Installers who wire homes, shops and small offices use small 10-inch wall cabinets. They need a patch panel there: twelve building cables are wired once at the rear, and patch cords are plugged in at the front and moved by hand for years. The panel is passive and unshielded, and must carry Cat5e data and power over Ethernet. Installers use the punch-down tools they already own. They must be able to anchor the cables, and to replace the panel with a screwdriver. Hands meet its edges, so these must not cut.

The maker stamps and moulds small electrical parts. Final assembly is by hand, and its deburring drum is too short for anything as long as the panel.

| Item | Target or limit |
|---|---|
| Volume | 50,000 a year |
| Ports | 12 RJ45 jacks to IEC 60603-7, eight separate conductors each |
| Cabinet | 10-inch, 1U: M6 screws 236.5 x 31.75 mm apart, 222 mm clear between rails, 44.45 mm of height |
| Depth, without cables | 40 mm at most |
| Mass | 320 g at most |
| Cables | Solid copper wire, 22 to 26 AWG (0.40 to 0.64 mm); cable up to 6 mm thick |
| Tools | 110 and LSA punch-down, blows to 150 N |
| Plug pushed in / cord pulled | 40 N / 50 N without damage |
| Current | 1.5 A a conductor |
| Withstand | 1,000 V between conductors |
| At 100 MHz | Near-end crosstalk 43 dB, far-end 35.1 dB, return loss 20 dB, or better |
| Life | 750 matings a port |
| Air | -10 to 60 °C, indoors |

The designer's answer:

**Ninety-six terminals in 222 mm**

The terminals fix the layout before the jacks do. At a pitch of 3.81 mm, which suits both punch-down tools, 96 terminals in one row would be 366 mm long. Two rows of 48 take 183 mm and fit. The tool must reach them from behind, so they face rearward.

I could lay a board flat behind the jacks and stand the terminals on it, but the tool would then strike up or down inside a 1U space. I therefore stand the board upright, parallel to the panel, with jacks on its front and terminal blocks on its rear, one row above the jacks and one below. The stack is a 17 mm jack, a 1.6 mm board and a 13.9 mm block: 32.5 mm in all. A separate cable bar behind the blocks, with 6 mm for the cable and 2 mm for itself, would make 40.5 mm, over the limit. The cables must lie between the rows.

An eight-way block is 30.6 mm long, so two ports share that width, one wired above and one below. That gives a port pitch of 15.4 mm.

One module of twelve would need a rear beam about 192 mm between its end screws. Two modules of six need 99.8 mm. For the same beam and push, the long one bends (192/99.8)³, or about seven times, as much. I take two modules. The price is that one bad port costs a module of six.

**Where the forces go**

A punch-down pushes the panel forward with 150 N. At mid-span that is 150 x 236.5 / 4 = 8,870 N·mm. A flat 1.5 mm plate, with only its two strips beside the windows, would see over 900 MPa. Flanges 14.5 mm deep turn the strips into angles. Even if the lower angle, about 78 mm³ in section modulus, takes everything, it sees 114 MPa. DC01 steel yields at 140 MPa or more.

The ears are flat. A blow at the outermost terminal puts 138 N on one ear, 10.75 mm from the screws. Across the 36.6 mm left between the relief slots this gives 108 MPa at 1.5 mm thick, but 169 MPa at 1.2 mm. At 2 mm the plate gains about 50 g, which would take the panel to 335 g, 15 g over the limit. So 1.5 mm it is.

The board must not carry the blow in bending. Each jack housing has two thin fins that run out under both block rows and stand on the plate's back. If one fin takes all 150 N beside its solder notch, it has 1.6 x 4.3 mm, or 22 MPa; moist PA6 yields at about 40 MPa.

A pulled cord loads two catches in the housing, whose shoulders already bear on the plate's back. Each catch has 25 N on about 4.6 mm², or 5.5 MPa in shear, of about 23 MPa.

A plug pushed in tries to drive the module out rearward. Snap hooks would leave play there, so I clamp the stack. A bezel lies on the plate's face, and its two posts pass through the plate. A rear holder bears on the board, and two 2.2 x 9.5 mm tapping screws pull holder and bezel together. I expect about 150 N a screw, or 50 N a jack if it spreads evenly, against 40 N. The holder bends, so the middle jacks get less; how much is to be worked out, and the holder crowned if need be. The holder's screw pads stop 0.6 mm short of the posts and its feet 0.6 mm short of the plate, so the screws always clamp the stack and never bottom out.

The bezel also settles the front. Noses 15.2 mm wide at 15.4 mm pitch leave no steel between separate openings, so each module has one window, and the bezel frames it.

**Contacts**

The plug leaves 1.02 mm a way, so a spring can be only 0.48 mm wide. I use phosphor bronze 0.5 mm thick, gold over nickel for the 750 matings. About 22 mm of 0.24 mm² is 12 milliohm, or 27 mW at 1.5 A. I estimate 1.0 to 1.9 N at a blade.

The plug splits pair 3-6 round pair 4-5, which causes crosstalk. Every second spring is cranked to a tail row 2.54 mm lower, so its leg falls away from its neighbours'. Copper combs and track routing on the board have to cancel the rest. This copper is still to be worked out, and the model's board has only its holes and slots. Each of the two boards needs 48 tracks from springs to forks, wide enough for 1.5 A and far enough apart for 1,000 V, and combs sized to couple way 3 to 5 and way 4 to 6.

At the rear, each wire goes into a slit fork of tinned phosphor bronze, 0.4 mm thick. Its 0.32 mm slit is narrower than the thinnest wire and is 0.8 of the strip, about as narrow as I want to punch. A screw terminal would need stripping, and would not take the installer's tools.

**Making it at 50,000 a year**

The plate comes from a progressive die, with relief slots where the flanges end. It is too long for the drum, so its rim and rack slots are brushed to R0.3 before powder coating, so hands meet no raw steel edge. Springs and forks are stamped from strip, with press-in barbs in their outlines. That is 4.8 million of each a year; the assembly time is still to be worked out.

The mouldings are:
- **Bezel:** PC-ABS, a straight pull, with drafted posts.
- **Jack housing:** PA6, because its pegs come through to the board's soldered side. Slides form its side windows and pegs.
- **Contact insert:** unfilled PA6, which fills comb teeth 0.46 mm thick.
- **Terminal block:** PC, tough under the tool, with all pockets along the pull.
- **Rear holder:** PBT with 30% glass. If the 300 N clamp spreads evenly along it, it sees about 48 MPa, and a plug adds 13. Slides form its tie windows.

All are V0 grades, since the panel carries power unattended. The board is two-layer FR-4 with plated holes and slots. The wiring label is die-cut PET film. Only the screws are bought as finished pieces.

**Order of assembly**

1. Press springs into inserts, and latch the inserts into housings. Press forks into blocks.
2. Solder the six blocks to each board first, since the jacks' fins will cover their joints.
3. Snap the six jacks to the other side, solder them, and test wiring and withstand.
4. Put the bezels in from the front, then the modules and holders from the rear. Drive four screws, stick on two labels, and try a plug in each port.

**Check against the brief**

| Target | Verdict |
|---|---|
| 12 ports, 96 conductors | Ports met: 2 x 6 jacks, eight springs and eight forks each; conductors missed until tracks join these; fit to IEC 60603-7 to be gauged |
| Cabinet | Met: 43.65 of 44.45 mm high, 218.6 of 222 mm over the holders; slots 11 x 7 mm at the given centres |
| Depth | Met: 32.5 of 40 mm, bezel to tooth tips |
| Mass | Met: about 285 of 320 g |
| Wire and tools | To be tested: grip estimated at 18 to 42 N |
| Cables up to 6 mm | Missed at the turn rearward, else to be tested: three to an end take 18 mm of the 25 mm between the rows of teeth, and pass over the lips at the holder's ends, since the deck stands 7.4 mm off the board and the lips 6.2 mm; tied cables have to be pull-tested, and their turn needs a 24 mm radius (four diameters) but has 7.1 mm from tie to the panel's middle, where the holders are only 2.6 mm apart, and 7.5 mm to a rail, so the holder's tie points must change |
| Punch-down, 150 N | To be tested with repeated blows; plate and fins stay below yield by calculation |
| Push, 40 N | To be tested after heat, since the plastic posts may lose clamp |
| Pull, 50 N | Met for a straight pull: catches 5.5 MPa, plate under 40 MPa; a sideways pull is to be tested |
| 1.5 A | Missed until the board's tracks are laid out; then to be tested, with about 5 K of rise expected |
| 1,000 V | To be tested once the board's tracks are laid out; bare springs are 0.54 mm apart |
| 100 MHz | Missed until the board's copper is laid out; the estimates of 46, 36 and 21 dB count on it, and are then to be tested |
| 750 matings | To be tested |
| -10 to 60 °C | To be tested; a bezel post moves 0.13 mm against the steel in 40 K, inside its 0.2 mm of play |

Far-end crosstalk has the least margin, so I expect to tune the board's copper on an analyser. A 22 AWG wire also opens a fork slightly for good, so a 26 AWG wire put in after it is held less firmly; the wire tests must include this. The PC blocks must be soldered quickly, since heat climbs the forks. A screwdriver frees the panel from the cabinet, but replacing it also means cutting the ties and punching the cables down again. That stays open: the buyer has to say whether this is allowed, or the cables need connectors.

design.py (build123d, millimetres) builds the pieces and their assembly, and ends with product, the parts list, where each made piece names the folder of its shop programs. Its other words: joins: how the copies of a body hold; flexible: thin and springy; order: each copy with the way it comes from, and how far; stands: false if it is held, hung or bolted down; mounted: what a wall, door or bench holds; yearly: how many are made in a year; spec: the ratings, loads, sizes and flows of such a product; tools: tool points with their payload.

FILE: design.py
"""10-inch 1U patch panel with twelve unshielded Cat5e ports, in two modules of six.

The pieces are drawn as seen from the rear: x to the right, y up, z rearward.
"""
from math import cos, radians, sin, tan

from build123d import *


DRAFT, SHUT_OFF = 0.5, 3  # degrees; the second where a mould's steel slides onto steel
SLOPE = tan(radians(DRAFT))
PLAY, CUT_PLAY = 0.2, 0.3  # beside a moulded face, beside a cut one
ROOT_R = 0.5  # inside corners of the mouldings
SIDES = (-1, 1)
ON_FLOOR = (Align.CENTER, Align.CENTER, Align.MIN)
STANDING = (Align.CENTER, Align.MIN)

# Front plate: 10-inch rack, 1U, slots for M6
PANEL_W, PANEL_H, SHEET = 254, 43.65, 1.5
RACK_X, RACK_Y, SLOT_L, SLOT_W = 236.5, 31.75, 11, 7
BODY_W, FLANGE, BEND_R = 215, 14.5, 1
EAR_R, CORNER_R, RELIEF_W, RELIEF_DEPTH = 3, 1, 2, 3.5
EDGE_R = 0.3  # cut edges that a hand meets, brushed round before the coat

# Modules and their bezels
MODULE_X, MODULE_Y = 55.3, -1
PORTS, PORT_PITCH = 6, 15.4
BEZEL_L, BEZEL_H, BEZEL_T, BEVEL_W, BEVEL_T = 107.5, 26, 2, 1.8, 1.5
POST_X, POST_D, POST_H, PILOT_D, PILOT_FLOOR = 49.9, 4.5, 7.4, 1.6, 1.4
CUTOUT_L, CUTOUT_H = 93.6, 16.8

# Jack housing: RJ45 jack, IEC 60603-7
MOUTH_W, MOUTH_H, MOUTH_Y, LEAD_IN = 11.9, 6.8, -3, 0.3
LATCH_W, TAB_W, LATCH_STEP, CATCH, PLUG_STOP, NOSE_ROOM = 6.3, 4.06, 1.9, 2.4, 8.8, 2.4
WAYS, WAY_PITCH = 8, 1.02
JACK_W, NOSE_H, ARCH_W, ARCH_H = 15.2, 16, 8.6, 1.2
JACK_TOP, JACK_BOTTOM, JACK_DEPTH, CHIN_DEPTH, HEEL_Y = 10.8, -9.5, 17, 12, -7.8
LINTEL, BROW, SILL_Y, ROOF_Y, HAUNCH, DIVIDER_Y, DIVIDER_L = 1.8, 1.2, 1, 8.4, 1.6, 4.2, 2.6
FIN_X, FIN_Y, FIN_T, NOTCH_W, NOTCH_H = 3.8, 18, 1.6, 2.8, 2.2
POCKETS = [(-5.7, 2.6, 1.8, 8.7, 2.9), (7.2, 3.8, 4.7, 5, 2), (0.75, 8.5, 11, 7, 0.5)]  # in each side: y, width, z, length, depth
PEG_X, PEG_Y, PEG_D, PEG_HOLE, PEG_BARB, PEG_TIP = 5.08, -5.5, 3.1, 3.25, 0.4, 1.5

# Contact insert and springs
STRIP, SPRING_W, SPRING_R = 0.5, 0.48, 1
TAIL_Y, ROW_GAP, CRANK_Z, TAIL, POINT_L = 6.1, 2.54, 12.8, 3.2, 0.6
KNEE_Y, KNEE_Z, KNEE_L, ARM_ANGLE, PRESET, TIP_Z = 4.9, 2.1, 3.1, 22, 0.7, 12.2
ROOT_Z, STOP_W, STOP_L, TANG_Z, TANG_L, FUNNEL = 14.2, 1.3, 0.8, 14.8, 0.8, 0.2
TANG, GRIP, PINCH = 0.1, 0.09, 0.03
INSERT_H, CHEEK, VAULT_H, FIT = 12, 1.5, 1.8, 0.1
COMB_W, COMB_H, COMB_DEPTH, RAMP, TOOTH_TIP = 0.56, 2.3, 1.8, 0.5, 0.24
BARB_Y, BARB_Z, BARB_L, BARB_W, BARB_H = 0.5, 4.7, 1.8, 2.6, 0.5

# Terminal blocks: 110 and LSA punch-down, solid wire of 22 to 26 AWG
FORK_PITCH, BLOCK_PITCH, ROW_Y = 3.81, 30.9, 15
BLOCK_L, BLOCK_W, BASE_H, TOOTH_W = 30.6, 6, 7, 4.8
HIGH_TOOTH, LOW_TOOTH, HIGH_TIP, LOW_TIP, THROAT = 13.9, 13, 1, 2.4, 11.4
WIRE_SLOT, WIRE_Z, TOOL_L, TOOL_W, SEAT_W, SEAT_H, LEDGE = 0.85, 7.6, 1.5, 2.9, 0.45, 1.5, 1.2
FORK_T, FORK_W, FORK_BASE_W, FORK_TOP_W, FORK_H, FORK_TAIL_W = 0.4, 2.7, 2.5, 2.1, 9.3, 1.8
SLIT, ENTRY_W, ENTRY_H, EYE_W, EYE_L, EYE_Z = 0.32, 1.2, 0.5, 0.4, 0.6, 7.2

# Board
BOARD_L, BOARD_H, BOARD_T, BOARD_R = 103.4, 38, 1.6, 0.5
SPRING_HOLE, FORK_SLOT_L, FORK_SLOT_W = 0.9, 2.2, 1

# Rear holder, its label and its screws
HOLDER_L, HOLDER_H, HOLDER_WALL, END_WALL, END_Z, LIP = 108, 19, 2, 1.6, 21, 1.8
DECK_L, DECK_Z, DECK_R, SOLE_L, SOLE_H, SOLE_T = 90, 24, 1, 100, 23, 1.8
LEG_X, LEG_DRAFT, DRAW, PAD_T, SCREW_HOLE = 46.5, 3, 0.6, 3.5, 2.7  # DRAW: left under pads and feet for the screws to clamp
TIE_W, TIE_H = 3.4, 1.8  # for a cable tie of 2.5 x 1
LABEL_L, LABEL_H, LABEL_T = 74, 12, 0.2
SCREW_D, SCREW_L, HEAD_D, HEAD_H = 2.2, 9.5, 4.2, 1.8

WINDOW_L, WINDOW_H = PORTS * PORT_PITCH + 2 * PLAY, NOSE_H + 2 * PLAY
POST_NOTCH = POST_D / 2 + ROOT_R + PLAY
SHOULDER_Z = BEZEL_T + SHEET
BOARD_Z = JACK_DEPTH - BEZEL_T
BOARD_BACK = BOARD_Z + BOARD_T
INSERT_Y, INSERT_Z = MOUTH_Y + INSERT_H / 2, PLUG_STOP + NOSE_ROOM
INSERT_DEPTH = JACK_DEPTH - INSERT_Z
FOOT_Z, PAD_Z = SHEET + DRAW, POST_H + DRAW
SCREW_Z, TIE_Z = PAD_Z + PAD_T, BOARD_BACK + SOLE_T
TIP_Y = KNEE_Y - (TIP_Z - KNEE_Z) * tan(radians(ARM_ANGLE))
COMB_Y = TIP_Y - STRIP / 2 * cos(radians(ARM_ANGLE))


def row(count, pitch):
    """Evenly spaced places about 0, from the right: way 1 and port 1 lie at +x."""
    return [((count - 1) / 2 - k) * pitch for k in range(count)]


PORT_XS = row(PORTS, PORT_PITCH)
WAY_XS = row(WAYS, WAY_PITCH)
FORK_XS = row(WAYS, FORK_PITCH)
TAILS = [(x, TAIL_Y - k % 2 * ROW_GAP) for k, x in enumerate(WAY_XS)]
BLOCKS = [(x, side * ROW_Y) for x in row(PORTS // 2, BLOCK_PITCH) for side in SIDES]
POSTS = [(side * POST_X, 0) for side in SIDES]


def mirrored(half):
    """An outline, anticlockwise, from its right half."""
    return half + [(-x, y) for x, y in reversed(half)]


def make_front_plate():
    """A channel with two flat ears; its lower flange mirrors the upper one"""
    edge, outer_r = PANEL_H / 2, BEND_R + SHEET
    with BuildPart() as plate:
        with BuildSketch(Plane.YZ):
            with Locations((0, FLANGE)):
                RectangleRounded(PANEL_H, 2 * FLANGE, outer_r)
                RectangleRounded(PANEL_H - 2 * SHEET, 2 * (FLANGE - SHEET), BEND_R, mode=Mode.SUBTRACT)
            Rectangle(PANEL_H, FLANGE, align=STANDING, mode=Mode.INTERSECT)
        extrude(amount=BODY_W / 2, both=True)
        fillet(plate.edges().filter_by(Axis.Y).group_by(Axis.Z)[-1], CORNER_R)
        with BuildSketch() as face:
            RectangleRounded(PANEL_W, PANEL_H, EAR_R)
            with GridLocations(0, PANEL_H, 1, 2):
                Rectangle(BODY_W, 2 * outer_r, mode=Mode.SUBTRACT)
            with GridLocations(BODY_W + RELIEF_W, PANEL_H, 2, 2):
                SlotOverall(2 * RELIEF_DEPTH, RELIEF_W, rotation=90, mode=Mode.SUBTRACT)
            fillet([v for v in face.vertices() if abs(v.Y) > edge - PLAY and abs(v.X) < RACK_X / 2], CORNER_R)
        extrude(amount=SHEET)
        fillet(plate.edges().filter_by(Axis.X).group_by(Axis.Z)[-1], EDGE_R)  # runs on from the flanges round the ears, on both faces
        with BuildSketch():
            with GridLocations(RACK_X, RACK_Y, 2, 2):
                SlotOverall(SLOT_L, SLOT_W)
        extrude(amount=SHEET, mode=Mode.SUBTRACT)
        fillet(plate.edges(Select.LAST).filter_by(Plane.XY), EDGE_R)
        with BuildSketch() as windows:  # a notch at each end centres a post and backs the bezel round it; the top clears the jacks' brows
            with Locations([(side * MODULE_X, MODULE_Y) for side in SIDES]):
                SlotCenterToCenter(2 * POST_X, 2 * POST_NOTCH)
                with Locations((0, BROW / 2)):
                    Rectangle(CUTOUT_L, CUTOUT_H + BROW)
            fillet([v for v in windows.vertices() if abs(abs(v.X) - MODULE_X) < CUTOUT_L / 2 + PLAY], CORNER_R)
        extrude(amount=SHEET, mode=Mode.SUBTRACT)
    return plate.part


def make_bezel():
    pilot = POST_H + BEZEL_T - PILOT_FLOOR
    with BuildPart() as bezel:
        with BuildSketch():
            Rectangle(BEZEL_L, BEZEL_H)
            Rectangle(WINDOW_L, WINDOW_H, mode=Mode.SUBTRACT)
        extrude(amount=-BEZEL_T)
        front = bezel.faces().sort_by(Axis.Z)[0]
        chamfer(front.outer_wire().edges(), BEVEL_W, BEVEL_T, reference=front)
        with Locations(POSTS):  # screw posts
            Cone(POST_D / 2, POST_D / 2 - 2 * POST_H * SLOPE, POST_H, align=ON_FLOOR)
        fillet(bezel.edges().filter_by(GeomType.CIRCLE).group_by(Axis.Z)[0], ROOT_R)
        with Locations([(x, y, PILOT_FLOOR - BEZEL_T) for x, y in POSTS]):
            Cone(PILOT_D / 2, PILOT_D / 2 + pilot * SLOPE, pilot, align=ON_FLOOR, mode=Mode.SUBTRACT)
    return bezel.part


def plug_room():
    """The room for the plug's body, from the mouth to the stops."""
    with BuildPart() as room:
        with BuildSketch(Plane.XY.offset(PLUG_STOP)):
            with Locations((0, MOUTH_Y)):
                Rectangle(MOUTH_W, MOUTH_H, align=STANDING)
        extrude(amount=-PLUG_STOP, taper=-DRAFT)
    return room.part


def jack_bore():
    """The rooms for insert, springs and latch, which open rearward"""
    latch_y = MOUTH_Y - 2 * LATCH_STEP
    with BuildPart() as bore:
        with BuildSketch(Plane.XY.offset(INSERT_Z)):
            with Locations((0, INSERT_Y)):
                RectangleRounded(MOUTH_W + FIT, INSERT_H + FIT, ROOT_R)
        extrude(amount=INSERT_DEPTH, taper=-DRAFT)
        with BuildSketch(Plane.XY.offset(LINTEL)):
            with Locations((0, SILL_Y)):
                Rectangle(ARCH_W, ROOF_Y - SILL_Y, align=STANDING)
            with Locations((0, latch_y)):
                Rectangle(LATCH_W, ROOF_Y - latch_y, align=STANDING)
        extrude(amount=JACK_DEPTH - LINTEL, taper=-DRAFT)
        chamfer(bore.faces().sort_by(Axis.Z)[0].edges().sort_by(Axis.Y)[-1], HAUNCH)
        with BuildSketch(Plane.XZ.offset(-DIVIDER_Y)):  # dividers part the springs' knees, and stop a plug that is upside down
            half = (WAY_PITCH - COMB_W) / 2
            with Locations([(x, LINTEL) for x in row(WAYS - 1, WAY_PITCH)]):
                Polygon(*mirrored([(half, 0), (half, DIVIDER_L - RAMP), (TOOTH_TIP / 2, DIVIDER_L)]), align=None)
        extrude(amount=-ROOF_Y, mode=Mode.SUBTRACT)
        with Locations([(side * TAB_W, latch_y) for side in SIDES]):  # catches for the latch
            Box(TAB_W, 2 * LATCH_STEP, CATCH, align=ON_FLOOR, mode=Mode.SUBTRACT)
    return bore.part


def fin_notches():
    """Where the fins bridge the forks' solder joints"""
    with BuildPart() as notches:
        with BuildSketch(Plane.XY.offset(JACK_DEPTH)):
            with GridLocations(0, 2 * ROW_Y, 1, 2):
                Rectangle(JACK_W, NOTCH_W)
        extrude(amount=-NOTCH_H, taper=SHUT_OFF)
    return notches.part


def jack_peg():
    """The right-hand snap peg: half round, so that it can bend inward in its hole"""
    neck, radius = JACK_DEPTH + BOARD_T - CHIN_DEPTH + CUT_PLAY, PEG_D / 2
    with BuildPart() as peg:
        Cylinder(radius, neck, align=ON_FLOOR)
        with Locations((PEG_BARB, 0, neck)):
            Cone(radius, radius - 1.5 * PEG_BARB, PEG_TIP, align=ON_FLOOR)
        split(bisect_by=Plane.YZ.rotated((0, 2 * DRAFT, 0)))
    return Location((PEG_X, PEG_Y, CHIN_DEPTH)) * peg.part


def make_jack_housing():
    """Its nose stands flush in the bezel; shoulders and fins bear on the back of the plate; roof, heel and fins carry the board."""
    rooms, peg = [plug_room(), jack_bore(), fin_notches()], jack_peg()
    nose, flare = NOSE_H / 2, (JACK_DEPTH - SHOULDER_Z) * SLOPE
    with BuildPart() as jack:
        with BuildSketch(Plane.YZ):
            Polygon((SHOULDER_Z * SLOPE - nose, 0), (nose - BEZEL_T * SLOPE, 0), (nose, BEZEL_T), (nose + BROW, SHOULDER_Z),
                    (JACK_TOP, SHOULDER_Z), (JACK_TOP + flare, JACK_DEPTH), (JACK_BOTTOM - flare, JACK_DEPTH),
                    (JACK_BOTTOM, SHOULDER_Z), (-nose, SHOULDER_Z), align=None)
            Polygon((HEEL_Y, CHIN_DEPTH), (MOUTH_Y, CHIN_DEPTH), (MOUTH_Y + flare, JACK_DEPTH),  # room for the pegs
                    (HEEL_Y - flare, JACK_DEPTH), align=None, mode=Mode.SUBTRACT)
        extrude(amount=JACK_W / 2, both=True)
        with BuildSketch(Plane.XY.offset(JACK_DEPTH)):  # fins stand under the terminal blocks and take the tool's blow
            with GridLocations(2 * FIN_X, 0, 2, 1):
                Rectangle(FIN_T, 2 * FIN_Y)
            Rectangle(JACK_W, -2 * JACK_BOTTOM - 2 * PLAY, mode=Mode.SUBTRACT)
        extrude(amount=SHOULDER_Z - JACK_DEPTH, taper=DRAFT)
        add(rooms, mode=Mode.SUBTRACT)
        with BuildSketch():  # steps of the mouth
            with Locations((0, MOUTH_Y)):
                Rectangle(ARCH_W, MOUTH_H + ARCH_H, align=STANDING)
                Rectangle(LATCH_W, 2 * LATCH_STEP)
                Rectangle(TAB_W, 4 * LATCH_STEP)
        extrude(amount=LINTEL, mode=Mode.SUBTRACT)
        chamfer(jack.faces().sort_by(Axis.Z)[0].inner_wires()[0].edges(), LEAD_IN)
        for side in SIDES:
            flank = Plane.YZ.offset(side * JACK_W / 2)
            for y, width, z, length, depth in POCKETS:  # two keep the walls even; the last lets the wall spring over the barb
                with BuildSketch(flank):
                    with Locations((y, z)):
                        RectangleRounded(width, length, ROOT_R, align=STANDING)
                extrude(amount=-side * depth, mode=Mode.SUBTRACT)
            with BuildSketch(flank):  # window for the insert's barb
                with Locations((BARB_Y, INSERT_Z + BARB_Z - BARB_L / 2)):
                    Rectangle(BARB_W + 2 * PLAY, BARB_L + 2 * PLAY)
            extrude(amount=-side * (JACK_W - MOUTH_W) / 2, mode=Mode.SUBTRACT)
        add([peg, peg.mirror(Plane.YZ)])
    return jack.part


def comb_slot():
    """Its flared mouth leads a spring's tip in and up onto its floor; the tip slides 0.5 rearward as it lifts."""
    with BuildPart() as slot:
        for z, width, drop in ((0, WAY_PITCH - TOOTH_TIP, RAMP), (RAMP, COMB_W, 0), (COMB_DEPTH, COMB_W, 0)):
            with BuildSketch(Plane.XY.offset(z)):
                with Locations((0, COMB_Y - drop)):
                    Rectangle(width, COMB_H + RAMP + drop, align=STANDING)
        loft(ruled=True)
    return slot.part


def make_contact_insert():
    """Holds eight springs at pitch, and snaps into the housing from the rear."""
    slot, grow = comb_slot(), 2 * BARB_Z * SLOPE
    flank = (MOUTH_W + grow) / 2
    with BuildPart() as insert:
        with BuildSketch(Plane.XY.offset(BARB_Z)) as waist:
            with Locations((0, INSERT_Y)):
                RectangleRounded(MOUTH_W + grow, INSERT_H + grow, ROOT_R)
        extrude(amount=-BARB_Z, taper=DRAFT)
        extrude(waist.sketch, amount=INSERT_DEPTH - BARB_Z - PLAY, taper=DRAFT)
        with BuildSketch(Plane.YZ):  # two cheeks end just short of the board
            with Locations((INSERT_Y, BARB_Z)):
                Rectangle(2 * INSERT_H, INSERT_DEPTH, align=STANDING)
        extrude(amount=flank - CHEEK, both=True, mode=Mode.SUBTRACT)
        with BuildSketch(Plane.XZ.offset(-BARB_Y)):  # barbs
            Polygon(*mirrored([(flank - BARB_L * SLOPE, BARB_Z - BARB_L), (flank + BARB_H, BARB_Z)]), align=None)
        extrude(amount=BARB_W / 2, both=True)
        with BuildSketch():  # vault that keeps the wall even
            with Locations((0, MOUTH_Y)):
                RectangleRounded(LATCH_W, 2 * VAULT_H, ROOT_R)
        extrude(amount=BARB_Z, taper=DRAFT, mode=Mode.SUBTRACT)
        with BuildSketch(Plane.XY.offset(ROOT_Z - INSERT_Z)):  # room for the springs' legs
            with Locations((0, COMB_Y + COMB_H)):
                Rectangle(ARCH_W + PLAY, INSERT_H, align=STANDING)
        extrude(amount=INSERT_Z - ROOT_Z, mode=Mode.SUBTRACT)
        with GridLocations(WAY_PITCH, 0, WAYS, 1):
            add(slot, mode=Mode.SUBTRACT)
        with BuildSketch():  # holes that grip the tails, each with a funnel
            with Locations(TAILS):
                Rectangle(SPRING_W + 2 * TANG - GRIP, STRIP - PINCH)
        extrude(amount=BARB_Z, mode=Mode.SUBTRACT)
        wall = insert.faces().filter_by(Plane.XY).sort_by_distance((0, TAIL_Y, 0))[0]
        chamfer([edge for hole in wall.inner_wires() for edge in hole.edges()], FUNNEL)
    return insert.part


def spring_path(crank):
    """Corners (y, z) of a spring's middle line, from tail to tip; the knee stands square to the arm."""
    lean = radians(ARM_ANGLE)
    return [(TAIL_Y - crank, JACK_DEPTH + TAIL), (TAIL_Y - crank, CRANK_Z),
            (KNEE_Y + KNEE_L * cos(lean), KNEE_Z + KNEE_L * sin(lean)), (KNEE_Y, KNEE_Z), (TIP_Y, TIP_Z)]


# The right edge (x, z) of a spring's tail: the stop that it is pushed home by, a barb, a point
TAIL_EDGE = [(STOP_W / 2, ROOT_Z - STOP_L), (STOP_W / 2, ROOT_Z), (SPRING_W / 2, ROOT_Z), (SPRING_W / 2, TANG_Z),
             (SPRING_W / 2 + TANG, TANG_Z), (SPRING_W / 2, TANG_Z + TANG_L),
             (SPRING_W / 2, JACK_DEPTH + TAIL - POINT_L), (SPRING_W / 4, JACK_DEPTH + TAIL)]


def make_straight_spring(crank=0):
    """Bent PRESET further than it sits, its tip presses on the comb's floor; a plug's blade meets it at 17 degrees, with 1.0 to 1.9 N."""
    y, stop = TAIL_Y - crank, ROOT_Z - STOP_L
    with BuildPart() as spring:
        with BuildLine(Plane.YZ) as path:
            FilletPolyline((y, stop), *spring_path(crank)[1:], radius=SPRING_R + STRIP / 2)
        with BuildSketch(Plane((0, y, stop))):
            Rectangle(SPRING_W, STRIP)
        sweep(path=path.wire())
        with BuildSketch(Plane.XZ.offset(-y)):
            Polygon(*mirrored(TAIL_EDGE), align=None)
        extrude(amount=STRIP / 2, both=True)
    return spring.part


def make_cranked_spring():
    """Its leg falls away from those of its neighbours, which undoes much of the crosstalk between the arms."""
    return make_straight_spring(ROW_GAP)


def make_terminal_block():
    with BuildPart() as block:
        with BuildSketch(Plane.XZ):  # a pointed tooth parts each pair, a blunt one stands between pairs
            Rectangle(BLOCK_L, WIRE_Z, align=STANDING)
            root = (FORK_PITCH - WIRE_SLOT) / 2
            for k, x in enumerate(row(WAYS + 1, FORK_PITCH)):
                tip, height = (HIGH_TIP, HIGH_TOOTH) if k % 2 else (LOW_TIP, LOW_TOOTH)
                half = [(root, WIRE_Z), (root - (THROAT - WIRE_Z) * SLOPE, THROAT), (tip / 2, height)]
                with Locations((x, 0)):
                    Polygon(*mirrored(half), align=None)
            Polygon(*mirrored([(BLOCK_L / 2, 0), (BLOCK_L / 2 - HIGH_TOOTH * SLOPE, HIGH_TOOTH)]), align=None, mode=Mode.INTERSECT)
        extrude(amount=BLOCK_W, both=True)
        with BuildSketch(Plane.YZ):
            Polygon(*mirrored([(BLOCK_W / 2, 0), (BLOCK_W / 2 - BASE_H * SLOPE, BASE_H), (TOOTH_W / 2, BASE_H),
                               (TOOTH_W / 2 - (HIGH_TOOTH - BASE_H) * SLOPE, HIGH_TOOTH)]), align=None)
        extrude(amount=BLOCK_L, both=True, mode=Mode.INTERSECT)
        with BuildSketch(Plane.XY.offset(LEDGE)):  # room for the tool's blade
            with GridLocations(FORK_PITCH, 0, WAYS, 1):
                RectangleRounded(TOOL_L, TOOL_W, ROOT_R)
        extrude(amount=HIGH_TOOTH, taper=-DRAFT, mode=Mode.SUBTRACT)
        for start, width, reach, taper in ((LEDGE, FORK_BASE_W + 2 * TANG - GRIP, SEAT_H, 0), (LEDGE + SEAT_H, FORK_W, HIGH_TOOTH, -DRAFT)):
            with BuildSketch(Plane.XY.offset(start)):  # seats that grip the forks and free their arms
                with GridLocations(FORK_PITCH, 0, WAYS, 1):
                    Rectangle(width, SEAT_W)
            extrude(amount=reach, taper=taper, mode=Mode.SUBTRACT)
        with GridLocations(FORK_PITCH, 0, WAYS, 1):  # the forks' shoulders hold this floor on the board
            Box(FORK_TAIL_W + FIT, SEAT_W, LEDGE, align=ON_FLOOR, mode=Mode.SUBTRACT)
    return block.part


# The fork lies flat: its right edge from tail to tip, and the right side of its slit
FORK_EDGE = [(FORK_TAIL_W / 4, -TAIL), (FORK_TAIL_W / 2, POINT_L - TAIL), (FORK_TAIL_W / 2, LEDGE), (FORK_BASE_W / 2, LEDGE),
             (FORK_BASE_W / 2 + TANG, 2 * LEDGE), (FORK_BASE_W / 2, 2 * LEDGE), (FORK_BASE_W / 2, 3 * LEDGE),
             (FORK_W / 2, EYE_Z - EYE_L), (FORK_W / 2, EYE_Z), (FORK_TOP_W / 2, FORK_H)]
FORK_SLIT = [(SLIT / 2, EYE_Z), (SLIT / 2, FORK_H - ENTRY_H), (ENTRY_W / 2, FORK_H)]


def make_terminal_fork():
    """The V entry parts the insulation; the short, stiff arms indent the copper and grip it with 18 N (26 AWG) to 42 N (22 AWG).
    The tail is a blade of 0.72 mm2 for 1.5 A, soldered in a plated slot."""
    with BuildPart() as fork:
        with BuildSketch():
            Polygon(*mirrored(FORK_EDGE), align=None)
            Polygon(*mirrored(FORK_SLIT), align=None, mode=Mode.SUBTRACT)
            with Locations((0, EYE_Z)):
                SlotOverall(EYE_L, EYE_W, rotation=90, mode=Mode.SUBTRACT)
        extrude(amount=FORK_T / 2, both=True)
    return fork.part

def board_outline():
    notch = BOARD_L / 2 - LEG_X + CUT_PLAY
    with BuildSketch() as outline:
        Rectangle(BOARD_L, BOARD_H)
        with GridLocations(BOARD_L, 0, 2, 1):  # the holder's legs pass here
            Rectangle(2 * notch, HOLDER_H + 2 * CUT_PLAY, mode=Mode.SUBTRACT)
        fillet(outline.vertices(), BOARD_R)
    return outline.sketch

def make_board():
    outline = board_outline()
    with BuildPart() as board:
        extrude(outline, amount=BOARD_T)
        with Locations([(x, 0) for x in PORT_XS]):
            with Locations(TAILS):
                Hole(SPRING_HOLE / 2)
            with Locations([(side * PEG_X, PEG_Y) for side in SIDES]):
                Hole(PEG_HOLE / 2)
        with BuildSketch():
            with Locations(BLOCKS):
                with GridLocations(FORK_PITCH, 0, WAYS, 1):
                    SlotOverall(FORK_SLOT_L, FORK_SLOT_W)
        extrude(amount=BOARD_T, mode=Mode.SUBTRACT)
    return board.part


def holder_span(top):
    """The room between the holder's legs, up to this height."""
    lean = tan(radians(LEG_DRAFT))
    with BuildPart() as span:
        with BuildSketch(Plane.XZ):
            Polygon(*mirrored([(LEG_X + (BOARD_BACK - z) * lean, z) for z in (0, top)]), align=None)
        extrude(amount=HOLDER_H, both=True)
    return span.part


def holder_wells():
    """The wells that let the screws down into the legs."""
    inner, outer = DECK_L / 2, HOLDER_L / 2 - END_WALL
    with BuildPart() as wells:
        with BuildSketch(Plane.XY.offset(DECK_Z)):
            with GridLocations(inner + outer, 0, 2, 1):
                RectangleRounded(outer - inner, HOLDER_H - 2 * HOLDER_WALL - 2 * PLAY, ROOT_R)
        extrude(amount=SCREW_Z - DECK_Z, taper=DRAFT)
        fillet(wells.edges().group_by(Axis.Z)[0], ROOT_R / 2)
    return wells.part


def holder_channel():
    """The room for the solder joints, under the deck."""
    with BuildPart() as channel:
        with BuildSketch(Plane.XY.offset(BOARD_BACK)):
            Rectangle(2 * LEG_X, HOLDER_H - 2 * HOLDER_WALL)
        extrude(amount=DECK_Z - HOLDER_WALL - BOARD_BACK, taper=DRAFT)
        fillet(channel.edges().filter_by(Axis.X).group_by(Axis.Z)[-1], DECK_R)
    return channel.part


def make_rear_holder():
    """A hat-section beam on two legs. Its soles bear on the whole length of the board, and its pads stand clear of the bezel's posts,
    so the screws, driven to 150 N, clamp bezel, plate, jacks and board in one stack. The cables lie on its deck, level with the wire slots."""
    rooms, inner_h = [holder_span(BOARD_BACK), holder_wells(), holder_channel()], HOLDER_H - 2 * HOLDER_WALL
    with BuildPart() as holder:
        with BuildSketch(Plane.XY.offset(BOARD_BACK)):  # the deck's corners keep the wall even round those of the channel
            Rectangle(DECK_L + ROOT_R, HOLDER_H)
        extrude(amount=DECK_Z - BOARD_BACK, taper=DRAFT)
        fillet(holder.edges().filter_by(Axis.X).group_by(Axis.Z)[-1], DECK_R + HOLDER_WALL)
        with BuildSketch(Plane.XY.offset(BOARD_BACK)):  # heads of the legs
            Rectangle(HOLDER_L, HOLDER_H)
            Rectangle(DECK_L - 2 * HOLDER_WALL, HOLDER_H, mode=Mode.SUBTRACT)
        extrude(amount=END_Z + LIP - BOARD_BACK, taper=DRAFT)
        for length, height, z in ((HOLDER_L, HOLDER_H, FOOT_Z), (SOLE_L, SOLE_H, TIE_Z)):
            with BuildSketch(Plane.XY.offset(BOARD_BACK)):
                Rectangle(length, height)
            extrude(amount=z - BOARD_BACK, taper=DRAFT)
        add(rooms, mode=Mode.SUBTRACT)
        with Locations([(side * HOLDER_L / 2, 0, END_Z) for side in SIDES]):  # the cables leave between two lips
            Box(2 * END_WALL + 4 * ROOT_R, inner_h, 2 * LIP, align=ON_FLOOR, mode=Mode.SUBTRACT)
        with BuildSketch(Plane.XY.offset(PAD_Z)):  # room for the posts
            RectangleRounded(HOLDER_L - 2 * END_WALL, inner_h - 2 * PLAY, ROOT_R)
        extrude(amount=-PAD_Z, taper=-DRAFT, mode=Mode.SUBTRACT)
        with Locations(POSTS):
            Hole(SCREW_HOLE / 2)
        with BuildSketch(Plane.XZ):  # a cable tie passes straight through each leg, beyond the blocks' ends
            with Locations([(side * (LEG_X + TIE_W / 2), TIE_Z) for side in SIDES]):
                RectangleRounded(TIE_W, TIE_H, ROOT_R, align=STANDING)
        extrude(amount=HOLDER_H, both=True, mode=Mode.SUBTRACT)
    return holder.part


def make_wiring_label():
    with BuildPart() as label:
        with BuildSketch():
            RectangleRounded(LABEL_L, LABEL_H, CORNER_R)
        extrude(amount=LABEL_T)
    return label.part


def make_screw():
    with BuildPart() as screw:
        Cylinder(HEAD_D / 2, HEAD_H, align=ON_FLOOR)
        fillet(screw.edges().sort_by(Axis.Z)[-1], HEAD_H / 2)
        with Locations((0, 0, HEAD_H)):
            for turn in (0, 90):
                Box(SCREW_D, SCREW_D / 4, HEAD_H, rotation=(0, 0, turn), mode=Mode.SUBTRACT)
        with Locations((0, 0, -SCREW_L)):
            Cylinder(SCREW_D / 2, SCREW_L, align=ON_FLOOR)
    return screw.part


PANEL = Plane((0, 0, PANEL_H / 2), x_dir=(-1, 0, 0), z_dir=(0, 1, 0)).location
MODULES = [PANEL * Pos(x, MODULE_Y) for x in row(2, 2 * MODULE_X)]
JACK_PLACES = [module * Pos(x, 0, -BEZEL_T) for module in MODULES for x in PORT_XS]
BLOCK_PLACES = [module * Pos(x, y, BOARD_BACK) for module in MODULES for x, y in BLOCKS]

if __name__ == "__main__":
    bezel, jack, insert, board = make_bezel(), make_jack_housing(), make_contact_insert(), make_board()
    straight, cranked, block, fork = make_straight_spring(), make_cranked_spring(), make_terminal_block(), make_terminal_fork()
    holder, label, screw = make_rear_holder(), make_wiring_label(), make_screw()
    assembly = Compound(children=[
        PANEL * make_front_plate(),  # Front plate-1
        *[place * bezel for place in MODULES],  # Bezel
        *[place * jack for place in JACK_PLACES],  # Jack housing
        *[place * Pos(Z=INSERT_Z) * insert for place in JACK_PLACES],  # Contact insert
        *[place * Pos(x) * straight for place in JACK_PLACES for x in WAY_XS[::2]],  # Straight spring
        *[place * Pos(x) * cranked for place in JACK_PLACES for x in WAY_XS[1::2]],  # Cranked spring
        *[place * Pos(Z=BOARD_Z) * board for place in MODULES],  # Board
        *[place * block for place in BLOCK_PLACES],  # Terminal block
        *[place * Pos(x) * Rot(X=90) * fork for place in BLOCK_PLACES for x in FORK_XS],  # Terminal fork
        *[place * holder for place in MODULES],  # Rear holder
        *[place * Pos(Z=DECK_Z) * label for place in MODULES],  # Wiring label
        *[place * Pos(x, y, SCREW_Z) * screw for place in MODULES for x, y in POSTS],  # Screw
    ])


def copies(name, count, group=0):
    """The names of one group of so many copies."""
    return [f"{name}-{group * count + k + 1}" for k in range(count)]


FRONT, REAR = [0, -1, 0], [0, 1, 0]
joins, order = [], []
for port in range(2 * PORTS):
    n, on_board = port + 1, f"Board-{port // PORTS + 1}"
    springs = copies("Straight spring", WAYS // 2, port) + copies("Cranked spring", WAYS // 2, port)
    forks = copies("Terminal fork", WAYS, port)
    joins += [[f"Contact insert-{n}", f"Jack housing-{n}", "snap"], [f"Jack housing-{n}", on_board, "snap"]]
    joins += [[spring, f"Contact insert-{n}", "press"] for spring in springs]
    joins += [[fork, f"Terminal block-{n}", "press"] for fork in forks]
    joins += [[contact, on_board, "solder"] for contact in springs + forks]
    order += [
        {"group": f"contacts {n}", "steps": [{"put": [f"Contact insert-{n}"]}, {"put": springs, "from": FRONT, "travel": 15}]},
        {"group": f"jack {n}", "steps": [{"put": [f"Jack housing-{n}"]}, {"put": [f"@contacts {n}"], "from": REAR, "travel": 22}]},
        {"group": f"block {n}", "steps": [{"put": [f"Terminal block-{n}"]}, {"put": forks, "from": REAR, "travel": 20}]}]
for n in (1, 2):
    ports = range((n - 1) * PORTS + 1, n * PORTS + 1)
    joins += [[f"Wiring label-{n}", f"Rear holder-{n}", "glue"]]
    order += [{"group": f"module {n}", "steps": [
        {"put": [f"Board-{n}"]},
        *[{"put": [f"@block {port}"], "from": REAR, "travel": 8} for port in ports],
        *[{"put": [f"@jack {port}"], "from": FRONT, "travel": 8} for port in ports]]}]
order += [
    {"put": ["Front plate-1"]},
    {"put": copies("Bezel", 2), "from": FRONT, "travel": 12},
    *[{"put": [f"@module {n}"], "from": REAR, "travel": 20} for n in (1, 2)],
    {"put": copies("Rear holder", 2), "from": REAR, "travel": 32},
    {"put": copies("Screw", 4), "from": REAR, "travel": 32},
    {"put": copies("Wiring label", 2), "from": REAR, "travel": 12}]

product = {
    "name": "10-inch 1U Cat5e patch panel, 12 ports",
    "yearly": 50000,
    "pieces": {
        "Front plate": {"folder": "front_plate", "material": "steel DC01", "finish": "#d9dadb paint"},
        "Bezel": {"folder": "bezel", "material": "PC-ABS V0", "finish": "#4a4a4c plastic"},
        "Jack housing": {"folder": "jack_housing", "material": "PA6 V0", "finish": "#4a4a4c plastic"},
        "Contact insert": {"folder": "contact_insert", "material": "PA6 V0", "finish": "black plastic"},
        "Straight spring": {"folder": "straight_spring", "material": "phosphor bronze", "finish": "gold", "flexible": True},
        "Cranked spring": {"folder": "cranked_spring", "material": "phosphor bronze", "finish": "gold", "flexible": True},
        "Board": {"folder": "board", "material": "FR4", "finish": "green"},
        "Terminal block": {"folder": "terminal_block", "material": "PC V0", "finish": "white plastic"},
        "Terminal fork": {"folder": "terminal_fork", "material": "phosphor bronze", "finish": "tin"},
        "Rear holder": {"folder": "rear_holder", "material": "PBT-GF30 V0", "finish": "#38383a plastic"},
        "Wiring label": {"folder": "wiring_label", "material": "PET", "finish": "white plastic"},
        "Screw": {"bought": "TAPPING 2.2x9.5"}},
    "joins": joins,
    "order": order,
    "stands": False,
    "mounted": ["Front plate-1"],
    "spec": {
        "size": [PANEL_W, 32.5, PANEL_H],
        "grams": 285,
        "mates": [["Jack housing-1", "RJ45 jack"]],
        "swap": {"pull": FRONT, "grip": "Front plate-1", "tools": True},
        "amps": {"Straight spring-1": 1.5, "Terminal fork-1": 1.5},
        "loads": [{"on": "Jack housing-3", "newtons": 40, "way": REAR},  # a plug goes in
                  {"on": "Jack housing-4", "newtons": 50, "way": FRONT},  # its cord is pulled
                  {"on": "Terminal block-4", "newtons": 150, "way": FRONT},  # an impact tool punches a wire down
                  {"on": "Terminal block-6", "newtons": 150, "way": FRONT}],  # and does so beside the plate's bridge
        "celsius": [-10, 60]},
}
